Our electronics customers replace and fit fine-lead chips by hand, and too many joints miss their pads. They want a bench station with a stereo microscope that places one chip at a time on a circuit board and solders it.

1. Twenty stations a year. This is a middle-priced product: cost matters, but accuracy comes first.
2. The first package has an 18 mm square body, 2 mm high, with leads on all four sides, 29 mm across. Chips weigh up to 20 g. For other packages, only the parts that touch the chip may change.
3. The operator aligns by eye. Leads must land within 0.05 mm of their place on the pads.
4. Boards are 1.6 mm thick, 50 to 200 mm wide, up to 190 mm deep and 0.5 kg. Every site must be reachable. The board moves at a fingertip's push and stays put when let go.
5. Chip and leads are pressed down with 2.5 to 4 N in total while they are soldered, with no hand on the machine.
6. Soldering heat is adjustable from 240 to 280 °C and from 3 to 20 s. Heating must be impossible unless the hot tool is within 5 mm of its working position.
7. Magnification runs from 3 to 15 times, for eyes 58 to 68 mm apart.
8. Bench space is 700 mm wide, 1,000 mm deep with the board at its full travel, and 550 mm high under a shelf. Cables may hang behind the bench, air fittings at its side. The mass is 40 kg at most.
9. Each bench has 230 V mains and shop air at 6 bar.
10. We are a small precision machine shop. There is no money for moulds or castings, and one fitter builds and adjusts each station.

The designer's answer:

**What 0.05 mm asks for**

The operator can only align what he sees, so chip and pads must appear together in the microscope. Whatever moves between that view and touchdown then adds its error. The other load cases are small: a 20 g chip weighs 0.2 N, and pressing it down takes about 3 N. Stiffness and play decide this machine, not strength.

**One swing instead of a probe and a slide**

One layout puts a two-way prism between chip and board, withdraws it and lowers the chip on a vertical slide. To see 29 mm of leads, the prism needs about 30 mm of height, so the chip travels further than that after alignment. The slide's straightness and the prism's return both enter the error.

I choose a hinged arm. The raised chip faces forward, 177 mm above a pivot axis that lies in the board's top plane. A fixed 50/50 splitter stands at 45 degrees in the plane through that axis. The raised chip's mirror image then lies exactly where the swing will put it, and nothing optical moves. The 2 mm glass shifts the view of the board by 0.67 mm, so the splitter sits that much higher.

Three M3 x 0.25 screws tilt the splitter's cell over a 45 mm base. One turn moves the image 2 x 177 x 0.25 / 45 = 2 mm, so 0.05 mm is 9 degrees of screw. A set screw beside each trims and locks it.

**A pivot without play**

The arm turns on a ground 10 mm shaft in two 6000 bearings, 80 mm apart. Play of 0.01 mm at one bearing would become 0.01 x 177 / 80 = 0.022 mm at the chip. A disc spring of 240 N draws the shaft against one bearing, and a lighter one of 58 N loads the other.

Microscope and splitter hang from a 46 x 82 mm aluminium column. With 10 N of hand pressure from the front at 250 mm height, it tilts the splitter enough to move the image by 0.001 mm. A 30 mm steel rod would give 0.013 mm, a quarter of the allowance.

**Moving the board on air**

Crossed screw slides would hold position well, but the 207 mm of side travel takes 207 turns at 1 mm pitch. Instead the table floats on a glass plate, on four 50 mm air pads fed at 2 bar through 0.1 mm orifices. With a 0.5 kg board each pad carries on average (2.0 + 0.5) x 9.81 / 4 = 6.1 N, on a film estimated at just under 0.03 mm. A pedal lifts the table. Released, it vents the air and the table's weight is the brake.

The board sits in 2 mm deep slots. Its right rail hangs on two parallel spring leaves that grip with 8 N, so boards change without resetting. A loose phenolic support, 36 mm across, backs the site against the pressing force.

**Pressing with the hand off**

The tool slides in a preloaded ball guide. At the lower stop it is pushed back 0.5 mm. The spring, at 0.9 N/mm and 1.9 mm of compression, gives 1.7 N, and the tool's weight about 1.6 N: 3.3 N together. The nozzle has its own spring and takes 1 N of this, so four copper blades press the leads with 2.3 N even when package heights differ.

That force lifts the arm with 3.3 x 0.177 = 0.58 N m. Arm and head weigh about 1.02 N m at the pivot when lowered. A torsion spring is trimmed to carry 0.77 of that, which leaves about 0.25. A greased phenolic washer under the 240 N spring adds 240 x 0.0125 x 0.15 = 0.45 N m of friction. Together they hold 0.7 N m, and the arm also stays where it is left.

Suction over an 8 mm recess at 0.8 bar is 4 N. At a friction of 0.25 it holds a 0.2 N chip five times over on the nozzle's upright face.

**Heat only at the board**

A 60 W ceramic ring heats the thermode. Together they hold about 5 J/K, so 250 °C takes at least 5 x 230 / 60 = 19 s. Two microswitches, pressed by one pin, close only in the last degree of swing, which is 177 x 0.0175 = 3.1 mm at the tool. The first tells the control that it may heat. The second closes a relay in the heater's supply, so that a shorted heater transistor can't heat the raised tool either. Before each joint the control must see the first switch open and that supply dead, or it doesn't heat. A reed switch in series would hide a stuck switch, so there is none. Heating ends after 75 s in any case.

**The microscope's hand drives**

A 220 mm objective, 150 mm tube lenses and 10x eyepieces give 6.8 times. A drum with lens pairs of 2.5 and 1.6 times makes that 2.7 to 17. Focus runs 35 mm on a brass dovetail. A 17-tooth pinion of module 0.4 lifts the 28 N with 28 x 3.4 = 95 N mm. A wave washer adds about 0.17 N m of friction, so the microscope cannot sink. Raising it takes 0.27 N m, or 15 N at the rim of a 36 mm knob.

**Materials for a machine shop at twenty a year**

Structural pieces are milled or sawn from 6061 aluminium, so each is a bar or plate with pockets that a cutter reaches. A solid steel base of the same size would weigh 35 kg by itself; the pocketed aluminium one weighs 9.4 kg. Panels, screen and the cabinet's covers are laser-cut sheet, folded where needed. The cabinet's rims share one section and are milled from bar: an extruded profile would need a die of its own, and a shop without money for moulds has none for a die. The tool shank is hardened bearing steel, ground in one holding with its nozzle bores. Slide, rack, drum and bushes are brass.

Lenses, prisms, splitter, eyepieces, bearings, ball guide, heater, valves, meter and transformers are bought.

**Wires, air and the separate cabinet**

Heater supply, controls and valves stand in their own 244 mm square cabinet at the rear right; the lamps have a bought transformer on the base. Hoses always under full pressure are 6 mm, in push-in and compression fittings; table and vacuum use 4 mm. The five-core tool cable is clipped along the arm and carries heater current, thermocouple and earth. Base and board holder are bonded to earth at bare threads.

**Building and adjusting**

The fitter glazes the base, then builds the arm complete with its head and mounts it in the pivot block. Column, upright and bridge follow, with both stops and both microswitches, each shifted on its screws until it closes 0.8 degrees before the lower stop, then the beams with splitter and lamps, and the microscope as a unit. The table's pads are lapped flat after bonding. Last he tilts the splitter until both images of a glass target coincide. To change packages, the nozzle comes out to the front once its set screw is backed off; the thermode follows with the tool plate, which eight M2 screws hold.

**Check against the brief**

- Volume: met, with no moulds, castings or dies. Price: not costed.
- Package and 20 g: met by calculation; other packages need a new thermode and nozzle. Thermodes up to 30 mm square fit inside the tool plate's rim.
- 0.05 mm: not met with the nozzle as drawn, and otherwise to be tested. Sideways drift as the table settles is one doubt. The nozzle is a larger one: its slot leaves the key 0.02 mm each way, 2.8 mm from the axis, which is 0.02 x 14.5 / 2.8 = 0.10 mm at the leads, and its bores let the chip shift by about 0.026 mm. Before release the key must fit without play and the nozzle more closely.
- Boards: widths of 36 to 238 mm fit. Every site is reachable, but about the front 40 mm of a 190 mm board only after turning it round. The same goes for the right front corner of a 200 mm wide board, some 25 mm wide and 70 mm deep, where the table would meet the lamp transformer. The support needs a clear patch underneath. It cannot stand within 20 mm of the left edge or 31 mm of the right, so sites there, and boards only 50 mm wide, are pressed without it.
- Fingertip movement with 0.5 kg: to be tested. With the pedal up, 2.5 x 9.81 = 25 N rests on the glass and holds the board. Afloat, a slope of 1 mm in a metre pushes it with 0.025 N, so the base needs levelling feet, which aren't in the model yet.
- Pressing force: met at 3.3 N on a flat board. A site that bows up by 0.4 mm adds 0.4 x 0.9 = 0.4 N, which makes 3.3 + 0.4 = 3.7 N there; a tool spring of twice the rate would pass the limit of 4 N. Bowed boards are to be tested. Hands-off holding depends on the washer's grease and is to be tested, also on such a board: there 3.7 x 0.177 = 0.65 N m and the plungers of two microswitches lift the arm, against 0.7 N m. That leaves (0.7 - 0.65) / 0.02 = 2.5 N for both plungers. If their data sheet gives more, the balance spring must carry less; its screw allows 0.08 N m.
- Heat: temperature and time have a dial each, whose ranges are to be tested. Evenness over four blades is to be tested. The 5 mm limit is not surely met: the farthest blade, 189 mm from the pivot, is 189 x 0.0175 = 3.3 mm away if the microswitches close 1 degree before the stop, and 0.05 mm of scatter in a switch adds 0.5 mm there. That makes 3.8 mm, to be tested. On lifting, a snap switch opens later than it closed: 0.1 mm of such lag at the pin, 20 mm from the pivot, adds 0.1 x 189 / 20 = 0.9 mm. That makes 4.7 mm, too close on a guessed lag. Both switches must therefore be set to close at 0.8 degrees, which makes 2.6 + 0.5 + 0.9 = 4.0 mm, also to be tested. Closing at 1.4 degrees would make 4.6 + 0.5 = 5.1 mm.
- Magnification: met, 2.7 to 17 in five steps. Eye spacing: met, 55.1 to 70 mm.
- Space: met. Width is about 630 mm. Depth is about 910 mm from the forward table to the rear air fittings. Height is about 490 mm with the focus fully raised.
- Mass: 31 kg, an estimate to be weighed.
- Supplies: met, with two mains plugs, one for the cabinet and one for the lamps.

One danger remains: a tool lifted too early is still hot. The solder is solid at 150 °C, but the sounder calls only at 60 °C; the longer cooling is to be timed. A rim on the tool plate guards only the rear of the thermode's sides. It ends 4 mm above the board, 2 mm clear of fitted chips and 1 mm clear of the rails; taller parts must stand at least 22 mm from the site's middle, and those over 14 mm high at least 30 mm, clear of the tool ring. The blades have to reach 4 mm past the rim, so they stay bare from the front and from the side. This stays open: the arm needs a latch that keeps it down until the sounder calls, or the raised tool a guard. Neither is drawn.

Behind the raised handle there must be 25 mm, room for a finger. The upright therefore ends level with the bridge. Its edge lies 14 mm behind and 40 mm below the axis of the 25 mm thick grip, and so stays 42.4 - 12.5 = 30 mm from it. With the handle 20 mm lower and the upright 38 mm taller, 1.5 mm would be left. The cabinet's corner is 25 mm from the grip; a handle 10 mm longer would come within 18 mm.

design.py (build123d, millimetres) builds the pieces and their assembly, and ends with product, the parts list, where each made piece names the folder of its shop programs. Part 1 of 5:

FILE: design.py
"""Manual fine placer: an air-borne table, a swing arm, a fixed beam splitter under a stereo microscope, and a control cabinet."""
import math

from build123d import *


UP, DOWN, RIGHT, LEFT, FRONT, BACK = Rot(0, 0, 0), Rot(180, 0, 0), Rot(0, 90, 0), Rot(0, -90, 0), Rot(90, 0, 0), Rot(-90, 0, 0)
SIDES = (1, -1)
PITCH = {2: 0.4, 2.5: 0.45, 3: 0.5, 4: 0.7, 5: 0.8, 6: 1}  # ISO 261
CLEARANCE = {2: 2.4, 2.5: 2.9, 3: 3.4, 4: 4.5, 5: 5.5, 6: 6.6}  # ISO 273
COUNTERBORE = {2.5: 5.2, 3: 6.2, 4: 7.8, 5: 9.5, 6: 11}
LEAD = 0.4  # lead-in of bores and shaft ends
PLAY, TIGHT = 0.04, 0.04  # running and press fits, on the shaft
ALU, SHEET, BRASS = "aluminium 6061-T6", "aluminium 5052-H32", "brass C360"
MILD, STEEL, STAINLESS, SPRING = "mild steel S235", "steel C45", "stainless steel 303", "spring steel"

# Base
BENCH_REAR = 515
BENCH = 197  # the top of the user's bench, over the lowest point of the regulator that hangs at its side
BASE_W, BASE_FRONT, BASE_REAR, BASE_T, BASE_TOP = 576, -281, 241, 15, BENCH + 18
BASE_FEET = [(x, y, -BASE_T) for x in (-230, 230) for y in (-220, 190)]
BASE_POCKET, BASE_RIB, POCKETS_Y = (205, 180, 7), 20, -60
GLASS_X, GLASS_Y, GLASS_T = (-280, 287.5), (-259, 121), 3
CLIP_AT, SIDE_CLIP_AT, SIDE_CLIP_T = (-284, 58, 0), (0, -55, -6), 2
BOND_AT = (-160, BASE_REAR, -BASE_T / 2)
STRIP_T, STRIP_H = 4, 16
STRIP_SCREWS = [(0, y, -BASE_T / 2) for y in (-262, -100, 222)]
STOP_AT, STOP_W, STOP_L, STOP_LEG = (292, 0, 0), 36, 36, 8
STOP_SCREWS = [(0, y, -BASE_T / 2) for y in (9, 27)]
FINGER_T, FINGER_GAP, FINGER_TIP = 10, 1, 269
FINE_SCREW, FINGER_PIN, WING_Y = (14, 11), (27, 11), 24  # x from the edge strip, z from the base's top
FINGER_SKEW, FINGER_TURNS = 7, (-1, 3)  # the finger is only the table's end stop; its guide pin slants, so that a turn of the screw moves the tip 0.1 across
FINGER_GUIDE = Pos(FINGER_PIN[0], WING_Y, FINGER_PIN[1]) * Rot(0, 0, -FINGER_SKEW) * FRONT
FINGER_AT = Pos(0, -FINGER_GAP, 0) * FRONT

# Table and board holder; x and y from the work point, z from the glass
TABLE_X, TABLE_Y, SOLE_T, PLATE_T = (-86, 190), (-153, 129), 3, 4
TABLE_T, TABLE_TRAVEL = SOLE_T + PLATE_T, 150
APRON_X, APRON_FRONT, APRON_T = (-69, 173), -283, 1.5
APRON_LAP, SUPPORT_D = 20, 36
AIR_PADS, PAD_D, PAD_H = [(x, y) for x in (-46, 150) for y in (-85, 60)], 50, 0.3  # about the centre of mass, and on the glass over the whole travel
AIR_PORT, AIR_LUG, CHANNEL_W, CHANNEL_DEPTH = (-95, -58), 20, 3, 1.4
RAIL_T, RAIL_H, LEFT_RAIL_L, REAR_RAIL_L = 8, 25, 266, 264
LEFT_RAIL_AT, REAR_RAIL_AT = (-82, -4, TABLE_T), (58, 125, TABLE_T)
LEFT_RAIL_SCREWS, REAR_RAIL_SCREWS = [(0, y, 0) for y in (-115, 0, 115)], [(x, 0, 0) for x in (-127.5, 127.5)]
RAIL_SCREWS = [(a[0] + x, a[1] + y, 0) for a, row in ((LEFT_RAIL_AT, LEFT_RAIL_SCREWS), (REAR_RAIL_AT, REAR_RAIL_SCREWS)) for x, y, _ in row]
LEDGE, LEDGE_Z = 2, (20.4, 22.2)  # slots for a 1.6 mm board
RAIL_BOND_AT = (-RAIL_T / 2, -30, 12)
SLIDER_X, SLOT_Z, SLOT_W, TONGUE, RAIL_RANGE = 142, 10, 5, (-26, -6), (-174, 30)
NUT_X, NUT_H, NUT_T = (-15, 7), 10, 4.5
JAW_X, JAW_Y, JAW_T, LEAF_T, LEAF_SPAN, LEAF_Z = 126, (-48, 97), 6, 1, 16, (-9, 7.5)
LEAF_KNOB_Y, LEAF_SCREW_Y, LEAF_PIN_Y = -35, 84, 100
BOARD_X, BOARD_Y, BOARD_T, CHIP, CHIP_T, CHIP_LEAD_T = (-80, 128), (-78, 116), 1.6, 18, 2, 0.5
PLACED_CHIPS = [(-54, -55), (106, 93)]
WORK_Z, REACH = BENCH + 50, 177  # the pivot lies in the board's top plane

# Stand
COLUMN_X, COLUMN_Y, COLUMN_W, COLUMN_D, COLUMN_H, GUSSET = -116, 200, 46, 82, 217, (30, 45)
COLUMN_SCREWS = [(x, y) for x in (-13, 13) for y in (-28, 28)]
COLUMN_DOWELS = [(0, -14), (0, 14)]
BEAM_H, BEAM_FRONT, BEAM_Z = 50, -50, BASE_TOP + COLUMN_H
CROSS_Y, CROSS_Z = (56, 92), (BENCH + 264, BENCH + 315)
CROSS_SCREWS = [(x, y) for x in (-13, 13) for y in (65, 83)]
CARRIER_W, CARRIER_FRONT, CARRIER_T, CARRIER_BACK, CARRIER_BEVEL = 80, -48, 24, 16, 7
CARRIER_SCREWS = [(x, z) for x in (-28, 28) for z in (8, 43)]
KEY_Y, KEY_Z = (-4, 9), (17, 35)
SCREEN_X, SCREEN_Z, SCREEN_T = (-200, 42), (BENCH + 193, BENCH + 286), 1.5
SCREEN_H = SCREEN_Z[1] - SCREEN_Z[0]
SCREEN_CHEEK = [(-47, SCREEN_H), (-47, 79), (-40, 70), (-10, 58), (24, 19, 3), (19, 13, 3), (-10, 13), (-10, 7, 3), (-38, 7), (-42, 0)]
SCREEN_SCREWS = [(x, z) for x in (-13, 13) for z in (12, 38)]
SPLITTER_W, SPLITTER_Y, SPLITTER_T, CELL_T, CELL_GAP = 56, (-30, 22), 2, 6, 4
MIRROR_Z = WORK_Z + REACH + 0.67  # the board is seen through the slanted glass, which shifts it by so much
CELL_SCREWS, CELL_LOCKS, CELL_PITCH = [(-83, 18), (-41, 18), (-41, -27)], [(-76, 18), (-48, 18), (-41, -20)], 0.25
CELL_BRACKET_W, CELL_BRACKET_SCREWS = 58, [(6, 26), (22, 26)]
HOLDER, HOLDER_L, LAMP_D, SOCKET_D = 32, (-7, 25), 25, 12  # for MR8 lamps
TOOL_LAMP_Y, LAMP_DROP, LAMP_FOOT_SCREWS = 44, 24, [(x, -30) for x in (-9, 9)]
LEAD_CLIP = (COLUMN_W / 2, -48, 191)

# Microscope; from the drum's axis
SCOPE_Z, BODY_W, BODY_Y, BODY_Z, BODY_BEVEL = BENCH + 318, 78, (-36, 37), (-29, 39), 9
STEREO = 12  # half the distance between the two beams
DRUM_D, DRUM_L, DRUM_SHAFT, DETENT_R, PLUG_D, LENS_D, LENS_R = 51, 44, 8, 22, 54, 14, 20
LENS_ANGLES = (0, 60)  # Galilean pairs of 2.5 and 1.6 times; the third pair of bores is empty
LENSES = {"Drum front": (70, 2.5, 1), "Drum rear": (-28, 3, -1), "Weak front": (112, 2.5, 0.6), "Weak rear": (-70, 2.5, -0.4)}  # focal length, edge and bulge
GLASS_INDEX, REAR_LENS_D, LENS_CELL_Z, LENS_PITCH, LENS_THREAD_R, LENS_SLOT = 1.52, 11, (-1, 4.5), 0.5, 15.5, (1.5, 0.8)
BALL_D, DETENT_SINK, DETENT_SEAT = 3, 2.6, 1.95  # the spring's seat on the ball, from the drum's face
BALL_Z = BALL_D / math.sqrt(2) - DETENT_SINK / 2
FOCAL, TUBE_FOCAL, OBJECTIVE_SEAT, TUBE_LENS_D, TUBE_LENS_SEAT = 220, 150, 24, 18, 3  # 2.7, 4.3, 6.8, 11 and 17 times, a 47 mm field at 4.3
OBJECTIVE_SCREWS = [(x, y) for x in (-19, 19) for y in (-19, 19)]
FOCUS_W, FOCUS_Y, FOCUS_Z, FOCUS_RANGE = 82, (-55, -36.3), (-30, 35), (-1, 34)
FOCUS_SCREWS = [(x, -43) for x in (-29, 29)]
DOVETAIL_W, DOVETAIL_T, DOVETAIL_ANGLE = 30, 5, 60
SLIDE_SCREWS, RACK_SCREWS, FOCUS_STOP = [(x, z) for x in (-9.5, 9.5) for z in (-22, 27)], [(0, 16), (0, 26)], (9.5, 19.5)
MODULE, TEETH, PINION_AT, PINION_SHAFT = 0.4, 17, (0, -46.5, 3), 5  # 21 mm a turn
RACK_W, RACK_Z, RACK_BACK, RACK_GAPS = 8, (-40, 32), 2.5, range(-32, 5)
FOCUS_KNOB_D, DRUM_KNOB_D, KNOB_L, KNOB_SCREW_Z = 36, 44, 20, 8
BRAKE_L, BRAKE_SCREW_Z, BRAKE_D, BRAKE_RECESS, FLANGE_T = 10, 5.5, 26, 1, 1
SPIGOT_D, SPIGOT_H, SPIGOT_Y, SPIGOT_NOTCH = 58, 8, 3, 1.5
WEDGE_W, WEDGE = 76, [(-26, 0), (45, 0), (45, 60), (39, 65.5), (-26, 0.5)]
SLOPE = Pos(0, 2, 28.5) * Rot(45, 0, 0)  # the wedge's face that carries the prism housings
WEDGE_SCREW = (41, 38)
PRISM_CASE = [(-11.5, 37, 1), (29, 37, 4), (43, -12, 6), (43, -32, 6), (32, -43, 6), (14, -43, 6), (2, -32, 6), (-11.5, -2, 6)]
PRISM_ROOM = [(x, y, 5.5) for x, y in ((-9, 13), (26, 13), (12, 34), (-9, 34))]  # for lightness
PRISM_H, PRISM_FLOOR, EYE_AT, PRISM_SCREWS = 21, 3, (23, -22), [(23, 30), (38, -13)]
COWL_W, COWL_Y, COWL_WALL, COWL_Z, COWL_SCREWS = 52, (1, 54), 14, (42.5, 45.5), [(x, 47) for x in (-17, 17)]
PORRO_FACE, PORROS = 44, {"upper": (41, 16, 17.5), "lower": (42, 20, 19)}  # hypotenuse; length, width and height as trimmed
EYEPIECE_D, EYE_SWING = 30, 17  # 70 to 55 mm between the eyes
EYE_SPIGOT, EYE_CENTRING = 33, 0.5
DIOPTRE_D, DIOPTRE_MARKS, EYE_FLANGE, EYE_SEAT = 39, 8, 1, 11
DIOPTRE_THREAD, DIOPTRE_PITCH, DIOPTRE_TRAVEL = 34, 1, 2.5  # 4 dioptres each way, 0.2 from mark to mark

# Pivot and arm; from the pivot's axis, with the arm raised
CHEEK_X, CHEEK_R, FOOT_T, FOOT_L = (21, 45), 20, 10, 60
BEARING = (10, 26, 8)  # 6000-2Z
BEARING_X, BEARING_SEAT = 36, BEARING[1] - 0.02  # N7
PIVOT_SCREWS, PIVOT_DOWELS = [(x, y) for x in (-37, 37) for y in (30, 51)], [(x, 41) for x in (-28, 28)]
CAP_SCREW_R, CAP_ANGLES = 16.5, (60, 180, 300)
HUB_W, HUB_R, WEB_T, HEEL, HEEL_Z = 36, 16, 10, 56, (-8, 16)
TUBE_D, TUBES, TUBE_SEAT = 4, [(x, 31) for x in (13, -13)], 7
HUB_SCREWS, HEEL_PORT_Z, WASHER_PIN_R = (6, 13.5), 2, 11.5
FOCUS_WAVE = (19.5, 25.5, 1.5, 0.35)  # wave washer: bore, outside, fitted height and strip; 55 N at 880 MPa
SWING_DISC = (10.2, 20, 0.75, 0.5)  # disc spring DIN 2093 C20, likewise; 240 N
PRELOAD_DISC = (10.2, 18.7, 0.6, 0.35)  # ball-bearing disc spring, likewise; 58 N
COIL_R, COIL_WIRE, COIL_PITCH, COIL_X, COIL_ROOM, ARBOR_D = 11, 2.2, 2.5, -19.5, 19.5, 17
COIL_END, COIL_LEGS, COIL_PRELOAD, LEG_SLOT, LEG_SLOT_DEPTH = -60, (31, 22), 8, 6.5, 18  # the legs in the pivot block and in the arm
COIL_WRAP, BALANCE_SCREW_Z, BALANCE_SLOT, BALANCE_SLOT_W = 7 * 360 + COIL_END, -27, (4.5, 18), 3
ARBOR_X = (3 - BEARING_X, COIL_ROOM - HUB_W / 2)
NECK_W, NECK_Y, NECK_Z, HEAD_W, HEAD_Y = 40, (27, 61), 90, 60, (25, 53)
TONGUE_Y, TONGUE_TOP, TONGUE_SCREWS = 46, 124, (99, 116)
HANDLE_AT, NECK_PORT_Z = (NECK_W / 2, 38, 118), 110  # the raised grip keeps 25 from upright, bridge and cabinet
HEAD_CLIP, ARM_CLIP = (-12.5, NECK_Y[1], 118), (-WEB_T / 2, 55.5, 42)
RING_D, RING_T, SHANK_D, GIVE, TRIM = 60, 9, 12, 2, 5
TRIM_PIN, TRIM_PIN_R, STEM_R, NOZZLE_SHANK = 4, 20, 15, 6
LEVER_L, LEVER_W, LEVER_T, GRIP_L = 56, 10, 5, 22
NOZZLE_TAIL, NOZZLE_PLAY, NOZZLE_SHOULDER, NOZZLE_END, VENT_Z = 3, 0.02, 12, 24, 15  # lengths from the ring's face
NOZZLE_PROUD, NOZZLE_GIVE, NOZZLE_KEY, NOZZLE_KEY_R = 0.4, 1, 2, 2.2  # for packages from 0.4 under to 0.6 over their height
SUCTION_D, SUCTION_DEPTH = 8, 0.2  # the recess in the nozzle's face that spreads the vacuum over the chip
SHANK_SEAT, SHANK_FLANGE, GUIDE = 13, (15, 1.5), (16, 20, 18)  # the ball guide's sleeve: bore, outside and length
GUIDE_SEAT = GUIDE[1] + 0.02  # the sleeve is bonded, as a press fit would add to the balls' preload
PLATE_D, TOOL_PLATE_T, HEATER_D, HEATER_T, HEATER_GAP = 44, 5, 22, 1.2, 3.5
GUARD_T, GUARD_H = 1, 5  # the tool plate's rim, which ends 4 above the board
MICA = (8, 14, 6)  # bore, outside and thickness
THERMODE_W, THERMODE_T, THERMODE_RIM, BLADE_T, THERMODE_SCREWS = 25, 1, 2, 1, [(10, 10), (-10, -10)]
BUSH_FLANGE, BUSH_CUP, BUSH_GROOVE = (48, 2.5), (22, 10), (19.2, 5.5, 7.5)  # diameters and depths
NOZZLE_TURN = Rot(0, 0, 45)
NOZZLE_LOCK = NOZZLE_TURN * Pos(0, 0, 4.5) * RIGHT
TOOL_SCREWS = [(18 * math.cos(math.radians(a + b)), 18 * math.sin(math.radians(a + b))) for a in range(0, 360, 90) for b in (-15, 15)]
BRIDGE_X, BRIDGE_T, BRIDGE_H, BRIDGE_Z = (-139, 88), 16, 26, BENCH + 115
UPRIGHT_X, UPRIGHT_W, UPRIGHT_T, UPRIGHT_H, UPRIGHT_R, TOE = 75, 26, 12, 110, 3, (12, 4)
BRIDGE_SCREWS = [(COLUMN_X - 12, 0), (COLUMN_X + 12, 0), (UPRIGHT_X - 6, 0), (UPRIGHT_X + 6, 0)]
DOG_X, DOG_T, DOG_R, DOG_FACE, BRACKET_W = -53.5, 9, 22, 8, 16
DOG_PIN, DOG_PIN_AT, SPACER_T = 4, (20, 3.95), 2.2
DOWN_SWITCH_Y, DOWN_SWITCH_T, DOWN_SWITCH_HOLES, PLUNGER_FREE, PLUNGER_TRAVEL = -14, 6.4, (-2, 7.5), 9.2, 1.7  # DIN 41635 B, it closes at 8.4
BRACKET_SCREWS = (0, 8)
ANVIL_Y, OVERTRAVEL = 68, 0.5  # on the lower stop the tool stands square and is pressed in so far: 3.3 N from its weight and spring

# Cabinet; from its front left corner
CAB, FOOT_H, RIM_H, RIM_W, TIER = 244, 8, 11, 16, 128.5  # tiers to IEC 60297, 3 U
SHEET_T, PANEL_T, INSET, GROOVE = 1.5, 2.5, 3.5, (1.1, 2.9, 3)
LOWER = FOOT_H + RIM_H
UPPER, CEILING = LOWER + TIER, LOWER + 2 * TIER
BAR_T, BAR_H, POST_D, RIM_SCREW = 8, 15, 20, 27
BAR_MID = INSET + BAR_T / 2
BAR_Z = [LOWER + BAR_H / 2, UPPER - BAR_H / 2, UPPER + BAR_H / 2, CEILING - BAR_H / 2]
BAR_HOLES = range(22, 223, 10)
PANELS = {"mains": (4, 36, UPPER, [22]), "timer": (36.5, 152, UPPER, [52, 132]), "meter": (152.5, 240, UPPER, [162, 222]),
          "blank": (4, 124, LOWER, [22, 102]), "socket": (124.5, 240, LOWER, [152, 212])}  # left, right, bottom, screws
LEDS, START_AT, FUSE_AT, SWITCH_AT = [(21, 243), (56, 230)], (56, 220), (21, 216), (21, 186)
POTS, TRIMMER_AT, DIAL_PLATE = [(67, 187), (112, 187)], (109, 227), ((42, 140), (162, 261.5))
METER_AT, METER, METER_CUT = (197, 210), 72, 68  # IEC 61554
JACK_AT, SOUNDER_AT, SOUND_RINGS = (156, 122), (154, 72), ((7, 6), (14, 12), (21, 18))
SOCKETS, SOCKET_CUT, SOCKET_EARS = [(225.5, 107), (225.5, 58)], (12, 32), (-20, 20)
REAR_SCREWS, INLET_AT, INLET_EARS, EARTH_AT, MANIFOLD_AT = (22, 122, 222), (196, 225), (-20, 20), (140, 225), (66, 62)  # from behind
REAR_SOCKETS, FLOOR_EARTH_AT, EARTH_TAB_L = [(60, 125), (124, 100)], (28, 26), 8
PORTS = {"vacuum": -4, "table": 12, "supply": 26, "blow": 40}  # along the manifold
NIPPLE_PORTS, PUSH_IN_PORTS, HOSE_D = ("vacuum", "table"), ("supply", "blow"), 6  # 4 mm hoses; 6 mm hoses under the full pressure
MANIFOLD_X, MANIFOLD_Y, MANIFOLD_D, GALLERY, OUTLETS = (-46, 53), (-14, 14), 32, 22, 11
VALVES, EJECTOR_X, MANIFOLD_SCREWS, VALVE_SCREWS = (-32, 12), -10, [(-24, -8), (33, -9)], (4, 28.5)
HANDLE_SCREWS, DECK_Z, LACING_Y, STANDOFF = (-70, 70), UPPER + BAR_H, -56, 10
TRANSFORMER_AT, TRANSFORMER_H = (72, 168), 44
CARDS = {"supply": (100, 70, (72, 72, FOOT_H)), "valve": (70, 60, (174, 110, FOOT_H)), "control": (160, 100, (140, 150, DECK_Z))}
CARD_T, CARD_EDGE, CARD_POSTS = 1.6, 5, [(x, -35) for x in (-24, 24)]

# Things beside the station
LAMP_BOX_AT, HAND_VALVE_AT, BENCH_EDGE, REGULATOR_AT = (-228, 186, BASE_TOP), (308, -108, BENCH + 11), 450, (500, 293, BENCH - 122)
THROTTLE_AT, THROTTLE_L = (-160, 440, BENCH + 7), 40
PEDAL_AT, PEDAL_L = (-215, 380, 0), 100

BASE = Pos(0, 0, BASE_TOP)
STOP = BASE * Pos(STOP_AT)
TABLE = Pos(0, 0, BASE_TOP + GLASS_T)
SLIDER_Y = REAR_RAIL_AT[1] - RAIL_T / 2
SLIDER = TABLE * Pos(SLIDER_X, SLIDER_Y, TABLE_T + SLOT_Z)
LEAF = TABLE * Pos(JAW_X + JAW_T, 0, TABLE_T + SLOT_Z)
INNER_LEAF = LEAF * Pos(-LEAF_SPAN - LEAF_T, 0)
COLUMN, BEAM = Pos(COLUMN_X, COLUMN_Y, BASE_TOP), Pos(COLUMN_X, 0, BEAM_Z)
CROSS, CARRIER = Pos(0, CROSS_Y[0], CROSS_Z[0]), Pos(0, 0, CROSS_Z[0])
CELL = Pos(0, 0, MIRROR_Z) * Rot(-45, 0, 0)  # but for the glass's shift, the coated face lies in a plane through the pivot's axis
CELL_BRACKET = Pos(COLUMN_X + COLUMN_W / 2, 0, MIRROR_Z)
TOOL_LAMP = BEAM * Pos(0, TOOL_LAMP_Y, -HOLDER / 2) * Rot(0, 0, math.degrees(math.atan2(COLUMN_X, REACH - TOOL_LAMP_Y))) * BACK
BOARD_LAMP = BEAM * Pos(0, 0, -LAMP_DROP) * Rot(0, math.degrees(math.atan2(-COLUMN_X, WORK_Z - BEAM_Z + LAMP_DROP)), 0)
SCOPE = Pos(0, 0, SCOPE_Z)
PINION, SLIDE = SCOPE * Pos(PINION_AT), SCOPE * Pos(0, BODY_Y[0], 0) * FRONT
TUBE_HEAD = SCOPE * Pos(0, 0, BODY_Z[1] + 1)
PRISMS = [TUBE_HEAD * SLOPE * Pos(s * STEREO, 0, 0) for s in SIDES]
EYES = [at * Pos(s * EYE_AT[0], EYE_AT[1], 2 * PRISM_H) for s, at in zip(SIDES, PRISMS)]
PIVOT = Pos(0, REACH, WORK_Z)
TOOL = PIVOT * Pos(0, 0, REACH) * BACK
RING_FACE = HEAD_Y[0] - GIVE - RING_T
BRIDGE = Pos(0, BASE_REAR, BRIDGE_Z)
BRACKET, UPRIGHT = BRIDGE * Pos(DOG_X, 0, 0), Pos(UPRIGHT_X, BASE_REAR, BASE_TOP)
BRACKET_SIDE = BRACKET * Pos(-BRACKET_W / 2, 0, 0)
DOWN_SWITCH = PIVOT * Pos(DOG_X - BRACKET_W / 2, DOWN_SWITCH_Y, DOG_PIN_AT[0])  # the dog's pin closes it and its neighbour 1 degree before the lower stop
DOWN_SWITCHES = [DOWN_SWITCH, DOWN_SWITCH * Pos(-DOWN_SWITCH_T, 0)]
PLUNGERS = [at * Pos(-DOWN_SWITCH_T / 2, PLUNGER_FREE) * FRONT for at in DOWN_SWITCHES]
CABINET = Pos(91, 243, BENCH)
MIDDLE = CABINET * Pos(CAB / 2, CAB / 2, 0)
WALLS = [MIDDLE * Rot(0, 0, a) * Pos(0, -CAB / 2, 0) for a in (0, 180, 90, 270)]  # front, rear, right, left
FACE, REAR = [w * Pos(-CAB / 2, INSET - PANEL_T, 0) * FRONT for w in WALLS[:2]]  # the panels' outer faces
MANIFOLD = REAR * Pos(*MANIFOLD_AT, -PANEL_T) * Rot(0, 180, 0)
REGULATOR = Pos(REGULATOR_AT) * Rot(0, 0, 45)


# Features that many pieces share

def on(way, points):
    """Places on a face that looks that way."""
    return [Pos(*p) * way for p in points]


def outline(*corners, mode=Mode.ADD):
    """A polygon; a corner's third number is its radius, or its chamfer if negative."""
    with BuildSketch(mode=Mode.PRIVATE) as s:
        Polygon(*[c[:2] for c in corners], align=None)
        for x, y, size in (c for c in corners if len(c) == 3):
            corner = s.vertices().sort_by_distance((x, y))[0]
            fillet(corner, size) if size > 0 else chamfer(corner, -size)
    add(s.sketch, mode=mode)


def panel(x, y, radius=0, mode=Mode.ADD):
    """A rectangle between two x and two y."""
    with Locations((sum(x) / 2, sum(y) / 2)):
        w, h = abs(x[1] - x[0]), abs(y[1] - y[0])
        RectangleRounded(w, h, radius, mode=mode) if radius else Rectangle(w, h, mode=mode)


def circles(points, d, mode=Mode.SUBTRACT):
    with Locations(*points):
        Circle(d / 2, mode=mode)


def about(width):
    return (-width / 2, width / 2)


def block(x, y, z, mode=Mode.ADD):
    with Locations((sum(x) / 2, sum(y) / 2, sum(z) / 2)):
        Box(abs(x[1] - x[0]), abs(y[1] - y[0]), abs(z[1] - z[0]), mode=mode)


def boss(places, d, height):
    with Locations(*places):
        Cylinder(d / 2, height, align=(Align.CENTER, Align.CENTER, Align.MIN))


def drill(places, d, depth, lead=0):
    """Holes under the places, with a 90 degree lead-in."""
    with Locations(*places):
        Cylinder(d / 2, depth, align=(Align.CENTER, Align.CENTER, Align.MAX), mode=Mode.SUBTRACT)
        if lead:
            Cone(d / 2, d / 2 + lead, lead, align=(Align.CENTER, Align.CENTER, Align.MAX), mode=Mode.SUBTRACT)


def tap(places, m, depth, through=False, pitch=None):
    """Metric threads; a blind one is drilled three pitches deeper."""
    drill(places, m, depth)
    if not through:
        pitch = pitch or PITCH[m]
        drill(places, m - pitch, depth + 3 * pitch)


def counterbore(places, m, depth, head):
    drill(places, CLEARANCE[m], depth)
    drill(places, COUNTERBORE[m], head)


def countersink(places, m, depth):
    """For an ISO 10642 head, 0.1 below the face."""
    drill(places, CLEARANCE[m], depth, 1.12 * m + 0.1 - CLEARANCE[m] / 2)


def turn(*corners):
    """A half section (radius, height), revolved about Z."""
    with BuildSketch(Plane.XZ, mode=Mode.PRIVATE) as s:
        outline(*corners)
    revolve(s.sketch, Axis.Z)


def hexagon(place, flats, height, mode=Mode.ADD):
    with BuildSketch(Plane(place), mode=Mode.PRIVATE) as s:
        RegularPolygon(flats / 2, 6, major_radius=False)
    extrude(s.sketch, height, mode=mode)


# Base

def make_base_plate():
    with BuildPart() as p:
        block(about(BASE_W), (BASE_FRONT, BASE_REAR), (-BASE_T, 0))
        fillet(p.edges().filter_by(Axis.X).group_by(Axis.Z)[-1].sort_by(Axis.Y)[0], 3)
        with BuildSketch(Plane.XY.offset(-BASE_T)):
            with Locations((0, POCKETS_Y)), GridLocations(BASE_POCKET[0] + BASE_RIB, BASE_POCKET[1] + BASE_RIB, 2, 2):
                RectangleRounded(*BASE_POCKET[:2], 12)
        extrude(amount=BASE_POCKET[2], mode=Mode.SUBTRACT)
        counterbore(on(DOWN, [(COLUMN_X + x, COLUMN_Y + y, -BASE_T) for x, y in COLUMN_SCREWS]), 6, BASE_T, 7)
        counterbore(on(DOWN, [(UPRIGHT_X, BASE_REAR - UPRIGHT_T / 2, -BASE_T)]), 4, BASE_T, 7)
        drill(on(UP, [(COLUMN_X + x, COLUMN_Y + y) for x, y in COLUMN_DOWELS] + [(x, REACH + y) for x, y in PIVOT_DOWELS]), 5, BASE_T, LEAD)
        tap(on(UP, [(x, REACH + y) for x, y in PIVOT_SCREWS]), 6, BASE_T, True)
        tap(on(UP, [(UPRIGHT_X + 6, BASE_REAR - UPRIGHT_T - TOE[0] / 2)]), 4, BASE_T, True)
        tap(on(UP, [CLIP_AT]) + on(BACK, [BOND_AT]), 3, 8)
        tap(Pos(BASE_W / 2, 0, 0) * on(RIGHT, STRIP_SCREWS + STOP_SCREWS), 4, 10)
    return p.part


def make_edge_strip():
    with BuildPart() as p:
        block((-STRIP_T, 0), (BASE_FRONT, BASE_REAR), (-BASE_T, STRIP_H - BASE_T))
        countersink(on(RIGHT, STRIP_SCREWS), 4, STRIP_T)
        drill(on(RIGHT, STOP_SCREWS), CLEARANCE[4], STRIP_T)
        tap(on(RIGHT, [SIDE_CLIP_AT]), 3, STRIP_T, True)
    return p.part


def make_glass_clip():
    with BuildPart() as p:
        with BuildSketch(Plane.XZ):
            outline((-4, 0), (3.5, 0), (3.5, GLASS_T), (8, GLASS_T), (8, 5), (-4, 5))
        extrude(amount=12, both=True)
        drill(on(UP, [(0, 0, 5)]), CLEARANCE[3], 5)
    return p.part


def make_side_clip():
    t = SIDE_CLIP_T
    with BuildPart() as p:
        with BuildSketch(Plane.XZ):
            outline((0, -11), (t, -11), (t, GLASS_T + t, 2 * t), (-9, GLASS_T + t), (-9, GLASS_T), (0, GLASS_T, t))
        extrude(amount=10, both=True)
        drill(on(RIGHT, [(t, 0, SIDE_CLIP_AT[2])]), CLEARANCE[3], t)
    return p.part


def make_stop_block():
    with BuildPart() as p:
        with BuildSketch(Plane.XZ):
            outline((0, -13), (STOP_LEG, -13), (STOP_LEG, -2), (STOP_W, -2), (STOP_W, 20, -1), (0, 20))
        extrude(amount=-STOP_L)
        drill(Pos(STOP_LEG, 0, 0) * on(RIGHT, STOP_SCREWS), CLEARANCE[4], STOP_LEG)
        tap(FRONT * on(UP, [FINE_SCREW]), 5, 22)
        drill(FRONT * on(UP, [FINE_SCREW]), 8.5, 9)
        drill([FINGER_GUIDE * Pos(0, 0, STOP_L)], 6.03, 2 * STOP_L)
        tap(on(UP, [(FINGER_PIN[0], WING_Y, 20)]), 4, 20 - FINGER_PIN[1], True)
    return p.part


def make_stop_finger():
    tip = FINGER_TIP - STOP_AT[0]
    with BuildPart() as p:
        with BuildSketch():
            outline((tip, 3.5), (33, 3.5, 2), (33, 19, 2), (tip, 25, 3))
            with Locations(FINE_SCREW):
                SlotOverall(5.8, 5.1, mode=Mode.SUBTRACT)
        extrude(amount=FINGER_T)
        drill([FINGER_AT.inverse() * FINGER_GUIDE * Pos(0, 0, 2 * STOP_L)], 6, 2 * STOP_L)
    return p.part


def make_fine_screw():
    with BuildPart() as p:
        turn((0, -29), (2.5, -29, -0.6), (2.5, 0), (5, 0), (5, 3), (12, 3, -0.6), (12, 8, -0.6), (4, 8), (4, 10, -0.6), (0, 10))
    return p.part


# Table and board holder

def table_outline():
    (left, right), (front, rear), (x, y) = TABLE_X, TABLE_Y, AIR_PORT
    outline((left, front, 3), (right, front, 3), (right, rear), (left, rear), (left, y + AIR_LUG / 2, 6.5),
            (x - 9, y + AIR_LUG / 2, 6), (x - 9, y - AIR_LUG / 2, 6), (left, y - AIR_LUG / 2, 6.5))


def make_table_sole(stock=0.0):
    """Channels in its top lead the air to four pads; at 2 bar each 0.1 orifice passes 0.22 l/min, and its pad bears 5 N on a film of 0.03.
    The pads are ground in one plane, and sucked down on a granite plate while the plate and rails are bedded on in epoxy; last they are lapped flat to 0.01"""
    (left, front), (right, rear) = AIR_PADS[0], AIR_PADS[-1]
    with BuildPart() as p:
        with BuildSketch(Plane.XY.offset(PAD_H)):
            table_outline()
        extrude(amount=SOLE_T - PAD_H)
        boss(on(DOWN, [(*at, PAD_H) for at in AIR_PADS]), PAD_D, PAD_H + stock)
        with BuildSketch(Plane.XY.offset(SOLE_T)):
            panel((AIR_PORT[0], right), [AIR_PORT[1] + y for y in about(CHANNEL_W)])
            for x in (left, right):
                panel([x + w for w in about(CHANNEL_W)], (front, rear))
            circles(AIR_PADS + [AIR_PORT], 7, Mode.ADD)
        extrude(amount=-CHANNEL_DEPTH, mode=Mode.SUBTRACT)
        with BuildSketch(Plane.XY.offset(SOLE_T)):
            panel((APRON_X[0] - 0.2, APRON_X[1] + 0.2), (APRON_FRONT, TABLE_Y[0] + APRON_LAP + 0.2), 5.5)
        extrude(amount=-APRON_T, mode=Mode.SUBTRACT)
        drill(on(UP, [(*at, SOLE_T) for at in AIR_PADS]), 3, SOLE_T + stock)
        countersink(Pos(0, 0, PAD_H) * on(DOWN, RAIL_SCREWS), 3, SOLE_T)
    return p.part


def make_table_plate():
    with BuildPart() as p:
        with BuildSketch():
            table_outline()
        extrude(amount=PLATE_T)
        drill(on(DOWN, RAIL_SCREWS), CLEARANCE[3], PLATE_T)
        tap(on(DOWN, [AIR_PORT]), 5, PLATE_T, True)
    return p.part


def make_table_apron():
    """It is bonded in between sole and plate. Loose chips wait on it, and are laid on the raised nozzle with tweezers."""
    with BuildPart() as p:
        with BuildSketch():
            panel(APRON_X, (APRON_FRONT, TABLE_Y[0] + APRON_LAP), 5.5)
        extrude(amount=APRON_T)
    return p.part


def make_board_support():
    """As high as the rails' ledges, it is slid under the site and backs all four blades"""
    r = SUPPORT_D / 2
    with BuildPart() as p:
        turn((0, 0), (r, 0, -LEAD), (r, LEDGE_Z[0], -1.5), (0, LEDGE_Z[0]))
    return p.part


def make_left_rail():
    with BuildPart() as p:
        block(about(RAIL_T), about(LEFT_RAIL_L), (0, RAIL_H))
        block((RAIL_T / 2 - LEDGE, RAIL_T), about(LEFT_RAIL_L), LEDGE_Z, Mode.SUBTRACT)
        tap(on(DOWN, LEFT_RAIL_SCREWS), 3, 7)
        tap(on(LEFT, [RAIL_BOND_AT]), 3, RAIL_T, True)
    return p.part


def make_rear_rail():
    first, last = (SLIDER_X - REAR_RAIL_AT[0] + x for x in RAIL_RANGE)
    with BuildPart() as p:
        block(about(REAR_RAIL_L), about(RAIL_T), (0, RAIL_H))
        with BuildSketch(Plane.XZ):
            with Locations(((first + TONGUE[0] + last + 2) / 2, SLOT_Z)):
                SlotOverall(last + 2 - first - TONGUE[0], SLOT_W)
        extrude(amount=RAIL_T, both=True, mode=Mode.SUBTRACT)
        with BuildSketch(Plane.XZ.offset(-RAIL_T / 2)):
            panel((first + TONGUE[0] - 3, last + NUT_X[1] + 3), [SLOT_Z + z for z in about(NUT_H + 0.1)], 3.5)
        extrude(amount=NUT_T + 0.2, mode=Mode.SUBTRACT)
        tap(on(DOWN, REAR_RAIL_SCREWS), 3, 7)
    return p.part


def make_slider():
    side = JAW_X + JAW_T - SLIDER_X
    with BuildPart() as p:
        with BuildSketch(Plane.XY.offset(0.2 - SLOT_Z)):
            outline((8, 0), (side - LEAF_SPAN, 0), (side - LEAF_SPAN, -47), (side, -47), (side, -6, 3.5), (8, -6))
        extrude(amount=17.3)
        with BuildSketch(Plane.XZ):
            with Locations((sum(TONGUE) / 2, 0)):
                SlotOverall(TONGUE[1] - TONGUE[0], SLOT_W - 0.1)
        extrude(amount=0.5 - RAIL_T)
        drill(on(FRONT, [(0, -6, 0)]), CLEARANCE[4], 6)
        tap(on(RIGHT, [(side, LEAF_SCREW_Y - SLIDER_Y, 0)]), 5, LEAF_SPAN, True)
        drill(on(RIGHT, [(side, LEAF_PIN_Y - SLIDER_Y, 0)]), 3, LEAF_SPAN)
    return p.part


def make_slot_nut():
    with BuildPart() as p:
        with BuildSketch():
            panel(NUT_X, about(NUT_H), 1)
            with Locations((sum(TONGUE) / 2, 0)):
                SlotOverall(TONGUE[1] - TONGUE[0] + 0.1, SLOT_W, mode=Mode.SUBTRACT)  # a fork round the slider's tongue
        extrude(amount=NUT_T)
        tap([DOWN], 4, NUT_T, True)
    return p.part


def make_clamp_screw():
    with BuildPart() as p:
        turn((0, -13.8), (2, -13.8, -0.5), (2, 0), (4, 0), (4, 7, -0.6), (0, 7))
        drill(on(RIGHT, [(4, 0, 3.5)]), 2.5, 8)
    return p.part


def make_rail_leaf():
    """Two of them, the second under the board, keep the rail parallel when the knob is pulled.
    The slider is clamped 1.3 past touching, so that they grip the board with 8 N; they are drawn straight"""
    with BuildPart() as p:
        with BuildSketch(Plane.YZ):
            panel((LEAF_KNOB_Y - 7, LEAF_PIN_Y + 6), LEAF_Z, 1)
            circles([(LEAF_KNOB_Y, 0)], CLEARANCE[4])
            circles([(LEAF_SCREW_Y, 0)], CLEARANCE[5])
            circles([(LEAF_PIN_Y, 0)], 3.2)
        extrude(amount=LEAF_T)
    return p.part


def make_right_rail():
    (front, rear), top = JAW_Y, RAIL_H - SLOT_Z
    with BuildPart() as p:
        with BuildSketch(Plane.YZ):
            outline((front, 0.2 - SLOT_Z), (68, 0.2 - SLOT_Z), (68, 8, 4.5), (rear, 8), (rear, top), (front, top))
        extrude(amount=-JAW_T)
        block((-LEAF_SPAN, -JAW_T), (LEAF_KNOB_Y - 7, LEAF_KNOB_Y + 8), (0.2 - SLOT_Z, LEAF_Z[1]))  # seat of the inner leaf
        block((-JAW_T, LEDGE - JAW_T), JAW_Y, [z - SLOT_Z for z in LEDGE_Z], Mode.SUBTRACT)
        with BuildSketch(Plane.YZ):
            panel((LEAF_KNOB_Y + 8, rear + 5), (-2 * SLOT_Z, 8), 4.5)  # room for the leaf to bend
        extrude(amount=-3.5, mode=Mode.SUBTRACT)
        tap(on(RIGHT, [(0, LEAF_KNOB_Y, 0)]), 4, LEAF_SPAN, True)
    return p.part


def make_rail_knob():
    with BuildPart() as p:
        turn((0, -7.3), (2, -7.3, -0.5), (2, -1.4), (1.5, -1.4), (1.5, 0), (9.5, 0, -1), (9.5, 16, -1.5), (3, 16), (3, 18, -0.6), (0, 18))
    return p.part


# Stand and overlay optics

def make_column():
    front, rear = about(COLUMN_D)
    with BuildPart() as p:
        with BuildSketch(Plane.YZ):
            outline((front, 0), (rear, 0), (rear, COLUMN_H), (front - GUSSET[0], COLUMN_H), (front, COLUMN_H - GUSSET[1], 30))
        extrude(amount=COLUMN_W / 2, both=True)
        fillet([e for e in p.edges() if abs(e.center().X) > COLUMN_W / 2 - 1 and e.center().Y < front + 1], 3)
        tap(on(DOWN, COLUMN_SCREWS), 6, 14)
        tap(on(UP, [(*at, COLUMN_H) for at in COLUMN_SCREWS]), 5, 12)
        drill(on(DOWN, COLUMN_DOWELS) + on(UP, [(*at, COLUMN_H) for at in COLUMN_DOWELS]), 5.02, 10, LEAD)
        tap(on(BACK, [(x - COLUMN_X, rear, BRIDGE_Z - BASE_TOP) for x, _ in BRIDGE_SCREWS[:2]]), 4, 11)
        tap(on(RIGHT, [LEAD_CLIP]), 3, 7)
    return p.part


def make_top_beam():
    with BuildPart() as p:
        block(about(COLUMN_W), (BEAM_FRONT, BASE_REAR), (0, BEAM_H))
        counterbore(on(UP, [(x, COLUMN_Y + y, BEAM_H) for x, y in COLUMN_SCREWS]), 5, BEAM_H, 20)
        drill(on(DOWN, [(x, COLUMN_Y + y) for x, y in COLUMN_DOWELS]), 5, 9, LEAD)
        tap(on(UP, [(*at, BEAM_H) for at in CROSS_SCREWS]), 6, 14)
        counterbore(on(UP, [(0, TOOL_LAMP_Y, BEAM_H)]), 4, BEAM_H, 22)
        tap(on(DOWN, LAMP_FOOT_SCREWS), 4, 10)
        tap(on(FRONT, [(x, BEAM_FRONT, z) for x, z in SCREEN_SCREWS]), 4, 10)
        tap(on(RIGHT, [(COLUMN_W / 2, y, MIRROR_Z + z - BEAM_Z) for y, z in CELL_BRACKET_SCREWS]), 4, 10)
    return p.part


def make_cross_beam():
    (left, right), depth, height = [COLUMN_X + x for x in about(COLUMN_W)], CROSS_Y[1] - CROSS_Y[0], CROSS_Z[1] - CROSS_Z[0]
    seat = BEAM_Z + BEAM_H - CROSS_Z[0]
    with BuildPart() as p:
        block((left, CARRIER_W / 2), (0, depth), (0, height))
        block((left, right), (0, depth), (0, seat), Mode.SUBTRACT)
        with BuildSketch(Plane.XZ):
            panel((-CARRIER_W / 2 - 7, CARRIER_W), KEY_Z, 6.5)
        extrude(amount=-KEY_Y[1], mode=Mode.SUBTRACT)
        counterbore(on(UP, [(COLUMN_X + x, y - CROSS_Y[0], height) for x, y in CROSS_SCREWS]), 6, height, 12)
        counterbore(on(BACK, [(x, depth, z) for x, z in CARRIER_SCREWS]), 5, depth, 14)
        tap(on(FRONT, [(0, KEY_Y[1], sum(KEY_Z) / 2)]), 4, 10)
    return p.part


def make_beam_key():
    with BuildPart() as p:
        block(about(CARRIER_W), (KEY_Y[0] + 0.1, KEY_Y[1]), (KEY_Z[0], KEY_Z[1] - PLAY))
        counterbore(on(FRONT, [(0, KEY_Y[0], sum(KEY_Z) / 2)]), 4, KEY_Y[1] - KEY_Y[0], 5)
    return p.part


def make_carrier():
    rear, height = CROSS_Y[0], CROSS_Z[1] - CROSS_Z[0]
    with BuildPart() as p:
        with BuildSketch(Plane.YZ):
            outline((CARRIER_FRONT, 0, -CARRIER_BEVEL), (rear, 0), (rear, height), (rear - CARRIER_BACK, height), (rear - CARRIER_BACK, CARRIER_T), (CARRIER_FRONT, CARRIER_T))
            panel((rear + KEY_Y[0], rear), KEY_Z, mode=Mode.SUBTRACT)
        extrude(amount=CARRIER_W / 2, both=True)
        with BuildSketch():
            Circle(33)
            panel(about(RACK_W + 7), (-45, -25), 4.5)  # way for the rack
        extrude(amount=CARRIER_T, mode=Mode.SUBTRACT)
        counterbore(on(DOWN, FOCUS_SCREWS), 4, CARRIER_T, 12)
        tap(on(BACK, [(x, rear, z) for x, z in CARRIER_SCREWS]), 5, 10)
    return p.part


def make_screen():
    """The folded black housing round splitter and lamps."""
    (left, right), t, front = SCREEN_X, SCREEN_T, BEAM_FRONT - SCREEN_T
    with BuildPart() as p:
        with BuildSketch():
            outline((left, 30), (left, front, 2 * t), (right, front, 2 * t), (right, 30))
            outline((left + t, 30), (left + t, BEAM_FRONT, t), (right - t, BEAM_FRONT, t), (right - t, 30), mode=Mode.SUBTRACT)
        extrude(amount=SCREEN_H)
        with BuildSketch(Plane.YZ):
            outline((front - 1, 0), (front - 1, SCREEN_H), *SCREEN_CHEEK)
        extrude(amount=-left + 1, both=True, mode=Mode.INTERSECT)
        drill(on(FRONT, [(COLUMN_X + x, front, BEAM_Z + z - SCREEN_Z[0]) for x, z in SCREEN_SCREWS]), CLEARANCE[4], t)
    return p.part


def make_splitter_cell():
    """A frame with a tab for three sprung fine screws; a set screw beside each pushes on the bracket, trims the last microns and locks it"""
    (top, low), half = SPLITTER_Y, SPLITTER_W / 2
    with BuildPart() as p:
        with BuildSketch():
            outline((-89, low + 3, 3), (half + 4, low + 3, 3), (half + 4, top - 4, 3), (-48, top - 4, 3), (-89, 10, 3))
            panel(about(SPLITTER_W - 5), (top + 2.5, low - 2.5), 4.5, Mode.SUBTRACT)
        extrude(amount=-CELL_T)
        with BuildSketch():
            panel(about(SPLITTER_W + 0.4), (top - 0.2, low + 0.2), 3.2)
        extrude(amount=-SPLITTER_T, mode=Mode.SUBTRACT)
        drill(on(UP, CELL_SCREWS), CLEARANCE[3], CELL_T)
        drill(on(UP, CELL_SCREWS), 6.5, 3)
        tap(on(UP, CELL_LOCKS), 3, CELL_T, True)
    return p.part


def make_cell_bracket():
    """Its slanted face carries the splitter cell"""
    face = Rot(-45, 0, 0) * Pos(-CELL_BRACKET.position.X, 0, CELL_GAP)
    high, low = [(face * Pos(0, y)).position for y in (-32, 23)]
    with BuildPart() as p:
        with BuildSketch(Plane.YZ):
            outline((high.Y, high.Z), (low.Y, low.Z), (30, low.Z), (30, 34), (high.Y, 34))
        extrude(amount=CELL_BRACKET_W)
        tap(face * on(DOWN, CELL_SCREWS), 3, 8, pitch=CELL_PITCH)
        counterbore(on(RIGHT, [(CELL_BRACKET_W, *at) for at in CELL_BRACKET_SCREWS]), 4, CELL_BRACKET_W, CELL_BRACKET_W - 27)
    return p.part


def make_lamp_holder():
    rear, front = HOLDER_L
    with BuildPart() as p:
        with BuildSketch(Plane.XY.offset(rear)):
            RectangleRounded(HOLDER, HOLDER, 4)
        extrude(amount=front - rear)
        drill(on(UP, [(0, 0, front)]), LAMP_D + 2, front + rear, LEAD)
        drill(on(UP, [(0, 0, front)]), SOCKET_D + 0.2, front - rear)
        tap(on(FRONT, [(0, -HOLDER / 2, 0)]) + on(RIGHT, [(HOLDER / 2, 0, 0)]), 4, HOLDER / 2, True)
    return p.part


def make_lamp_bracket():
    face, t = -HOLDER / 2, 2
    with BuildPart() as p:
        with BuildSketch(Plane.YZ):
            outline((-38, 0), (face, 0, 2 * t), (face, -32), (face - t, -32), (face - t, -t, t), (-38, -t))
        extrude(amount=16, both=True)
        drill(on(UP, LAMP_FOOT_SCREWS) + on(BACK, [(0, face, -LAMP_DROP)]), CLEARANCE[4], t)
    return p.part


# Microscope

def make_scope_body():
    half, (front, rear), (bottom, top) = BODY_W / 2, BODY_Y, BODY_Z
    with BuildPart() as p:
        with BuildSketch(Plane.XY.offset(bottom)):
            panel(about(BODY_W), BODY_Y, 2)
        extrude(amount=top - bottom)
        split(bisect_by=Plane((0, front, top - BODY_BEVEL), z_dir=(0, 1, -1)))  # room for the prism housings
        drill(on(LEFT, [(-half, 0, 0)]), DRUM_D + 1, half + DRUM_L / 2 + 0.1)
        drill(on(LEFT, [(-half, 0, 0)]), PLUG_D, half - DRUM_L / 2, LEAD)
        drill(on(RIGHT, [(half, 0, 0)]), DRUM_SHAFT, half)
        drill(on(UP, [(0, SPIGOT_Y, top)]), SPIGOT_D, SPIGOT_H, LEAD)
        drill(on(UP, [(s * STEREO, 0, top) for s in SIDES]), 15, top - bottom)
        drill(on(UP, [(s * STEREO, 0, top - SPIGOT_H) for s in SIDES]), TUBE_LENS_D, TUBE_LENS_SEAT)
        drill(on(RIGHT, [(half, 0, DETENT_R)]), BALL_D + 0.03, half)
        tap(on(RIGHT, [(half, 0, DETENT_R)]), 4, 6)
        tap(on(BACK, [(-31, rear, 0)]), 4, 14, True)
        tap(on(BACK, [(0, rear, top - SPIGOT_H / 2)]), 3, 8, True)
        tap(on(FRONT, [(x, front, z) for x, z in SLIDE_SCREWS + RACK_SCREWS]), 3, 7)
        tap(on(DOWN, [(*at, bottom) for at in OBJECTIVE_SCREWS]), 3, 6)
    return p.part


def rear_seat(pair):
    """How far from the drum's axis a negative lens lies: the principal planes of a pair stand the sum of its focal lengths apart."""
    return sum(focal - (edge + bulge) / GLASS_INDEX for focal, edge, bulge in (LENSES[f"{pair} front"], LENSES[f"{pair} rear"])) - LENS_R

def make_lens_cell():
    """It carries a negative lens on an M14 x 0.5 thread, with 1 each way for the lenses' scatter.
    It is turned on a collimator until the pair is afocal, so that the focus holds from step to step, and locked with lacquer"""
    (bottom, top), r, bore = LENS_CELL_Z, LENS_D / 2, REAR_LENS_D / 2
    with BuildPart() as p:
        turn((bore - 0.5, bottom), (r, bottom, -LEAD), (r, top, -LEAD), (bore, top), (bore, 0), (bore - 0.5, 0))
        block(about(LENS_D), about(LENS_SLOT[0]), (top - LENS_SLOT[1], top), Mode.SUBTRACT)
    return p.part


def make_drum():
    """The magnification changer: three pairs of cross-bores and six countersunk detent holes"""
    r, half, shaft, end = DRUM_D / 2, DRUM_L / 2, (DRUM_SHAFT - PLAY) / 2, BODY_W / 2 + 14
    with BuildPart() as p:
        turn((0, -end), (shaft, -end, -LEAD), (shaft, -half), (r, -half, -LEAD), (r, half, -LEAD), (shaft, half), (shaft, end, -LEAD), (0, end))
        mouths = on(RIGHT, [(r, 0, s * STEREO) for s in SIDES])
        for angle in (0, 60, 120):
            drill([Rot(0, 0, angle) * at for at in mouths], LENS_D - 2, DRUM_D)
        for angle in LENS_ANGLES:
            drill([Rot(0, 0, angle) * at for at in mouths], LENS_D, r - LENS_R)
            tap([Rot(0, 0, angle + 180) * at for at in mouths], LENS_D, r - LENS_THREAD_R, pitch=LENS_PITCH)
        drill([Rot(0, 0, a) * Pos(DETENT_R, 0, half) for a in range(0, 360, 60)], 2, 2, (DETENT_SINK - 2) / 2)
        for s in SIDES:
            block((-shaft - 1, 0.6 - shaft), about(DRUM_SHAFT), (s * (end - 9), s * end), Mode.SUBTRACT)
    return p.part


def make_drum_plug():
    length, bore, r = (BODY_W - DRUM_L) / 2, DRUM_SHAFT / 2, (PLUG_D - PLAY) / 2
    with BuildPart() as p:
        turn((bore, 0, -0.6), (r, 0, -LEAD), (r, length, -LEAD), (bore, length))
    return p.part


def make_objective_barrel():
    with BuildPart() as p:
        turn((19, 0), (31, 0), (31, 3), (22, 3), (22, 33, -0.8), (20, 33, -LEAD), (20, OBJECTIVE_SEAT), (19, OBJECTIVE_SEAT))
        countersink(on(UP, [(*at, 3) for at in OBJECTIVE_SCREWS]), 3, 3)
    return p.part


def dovetail(play=0.0):
    flare = (DOVETAIL_T + play) / math.tan(math.radians(DOVETAIL_ANGLE))
    half = DOVETAIL_W / 2 + play
    return [(-half, 0), (half, 0), (half + flare, DOVETAIL_T + play), (-half - flare, DOVETAIL_T + play)]


def make_focus_block():
    (front, rear), (bottom, top) = FOCUS_Y, FOCUS_Z
    with BuildPart() as p:
        block(about(FOCUS_W), FOCUS_Y, FOCUS_Z)
        with BuildSketch():
            outline(*[(x, BODY_Y[0] - y) for x, y in dovetail(PLAY)])
            panel(about(RACK_W + 3), (PINION_AT[1] + 2.5, rear))
        extrude(amount=top, both=True, mode=Mode.SUBTRACT)
        for s, way in zip(SIDES, (RIGHT, LEFT)):
            drill(on(way, [(s * FOCUS_W / 2, *PINION_AT[1:])]), 8, FOCUS_W, LEAD)
        drill(on(FRONT, [(FOCUS_STOP[0], front, FOCUS_STOP[1])]), 3, rear - front, LEAD)
        tap(on(DOWN, [(*at, bottom) for at in FOCUS_SCREWS]), 4, 10)
    return p.part


def make_focus_slide():
    with BuildPart() as p:
        with BuildSketch(Plane.XZ.offset(-BODY_Z[0] - 1)):
            outline(*dovetail())
            panel(about(DOVETAIL_W + 5), (0, DOVETAIL_T), mode=Mode.INTERSECT)
            panel(about(RACK_W + PLAY), (RACK_BACK, DOVETAIL_T), mode=Mode.SUBTRACT)
        extrude(amount=BODY_Z[0] - BODY_Z[1] + 2)
        with BuildSketch(Plane.XY.offset(DOVETAIL_T)):
            with Locations((FOCUS_STOP[0], FOCUS_STOP[1] - sum(FOCUS_RANGE) / 2)):
                SlotOverall(FOCUS_RANGE[1] - FOCUS_RANGE[0] + 3, 3.4, rotation=90)
        extrude(amount=RACK_BACK - DOVETAIL_T, mode=Mode.SUBTRACT)
        countersink(on(UP, [(*at, DOVETAIL_T) for at in SLIDE_SCREWS]), 3, DOVETAIL_T)
        drill(on(DOWN, RACK_SCREWS), CLEARANCE[3], DOVETAIL_T)
    return p.part


RACK_LINE = BODY_Y[0] - RACK_BACK - PINION_AT[1] - MODULE * TEETH / 2  # the pitch line over the rack's back


def make_rack():
    pitch, slope, top, root = math.pi * MODULE, math.tan(math.radians(20)), RACK_LINE + MODULE, RACK_LINE - 1.25 * MODULE
    wide, narrow = pitch / 4 + MODULE * slope, pitch / 4 - 1.25 * MODULE * slope
    with BuildPart() as p:
        with BuildSketch(Plane.YZ):
            panel(RACK_Z, (0, top))
            with Locations(*[(PINION_AT[2] + k * pitch, 0) for k in RACK_GAPS]):
                Polygon((-wide, top), (-narrow, root), (narrow, root), (wide, top), align=None, mode=Mode.SUBTRACT)
        extrude(amount=RACK_W / 2, both=True)
        countersink(on(UP, [(*at, top) for at in RACK_SCREWS]), 3, top)
    return p.part


BACKLASH, PINION_FACE = 0.04, 10


def make_pinion(toothed=True):
    shaft, right, left, r = (PINION_SHAFT - PLAY) / 2, FOCUS_W / 2 + 15, FOCUS_W / 2 + 11, MODULE * TEETH / 2
    tip, root, base, half = r + MODULE, r - 1.25 * MODULE, r * math.cos(math.radians(20)), PINION_FACE / 2

    def flank(radius, side):
        roll = math.acos(min(base / radius, 1))
        angle = (math.pi * MODULE / 2 + BACKLASH) / (2 * r) + math.tan(roll) - roll - math.tan(math.radians(20)) + math.radians(20)
        return (radius * math.cos(angle), side * radius * math.sin(angle))

    with BuildSketch() as gap:
        with BuildLine():
            for s in SIDES:
                Line(flank(root, s), flank(base, s))
                ThreePointArc(flank(base, s), flank(r + 0.1, s), flank(tip + 0.1, s))
            Line(flank(root, 1), flank(root, -1))
            Line(flank(tip + 0.1, 1), flank(tip + 0.1, -1))
        make_face()
    with BuildPart() as p:
        turn((0, -left), (shaft, -left, -LEAD), (shaft, -half), (tip, -half), (tip, half), (shaft, half), (shaft, right, -LEAD), (0, right))
        for s, end in zip(SIDES, (right, left)):
            block((-shaft - 1, 0.5 - shaft), about(PINION_SHAFT), (s * (end - 9), s * end), Mode.SUBTRACT)
        if toothed:
            with BuildSketch():
                with PolarLocations(0, TEETH, 270):
                    add(gap.sketch)
            extrude(amount=half, both=True, mode=Mode.SUBTRACT)
    return p.part


def make_pinion_bush():
    bore, r = PINION_SHAFT / 2, (8 + TIGHT) / 2
    with BuildPart() as p:
        turn((bore, -16), (r, -16, -LEAD), (r, 0), (BRAKE_D / 2, 0), (BRAKE_D / 2, FLANGE_T), (bore, FLANGE_T, -0.3))
    return p.part
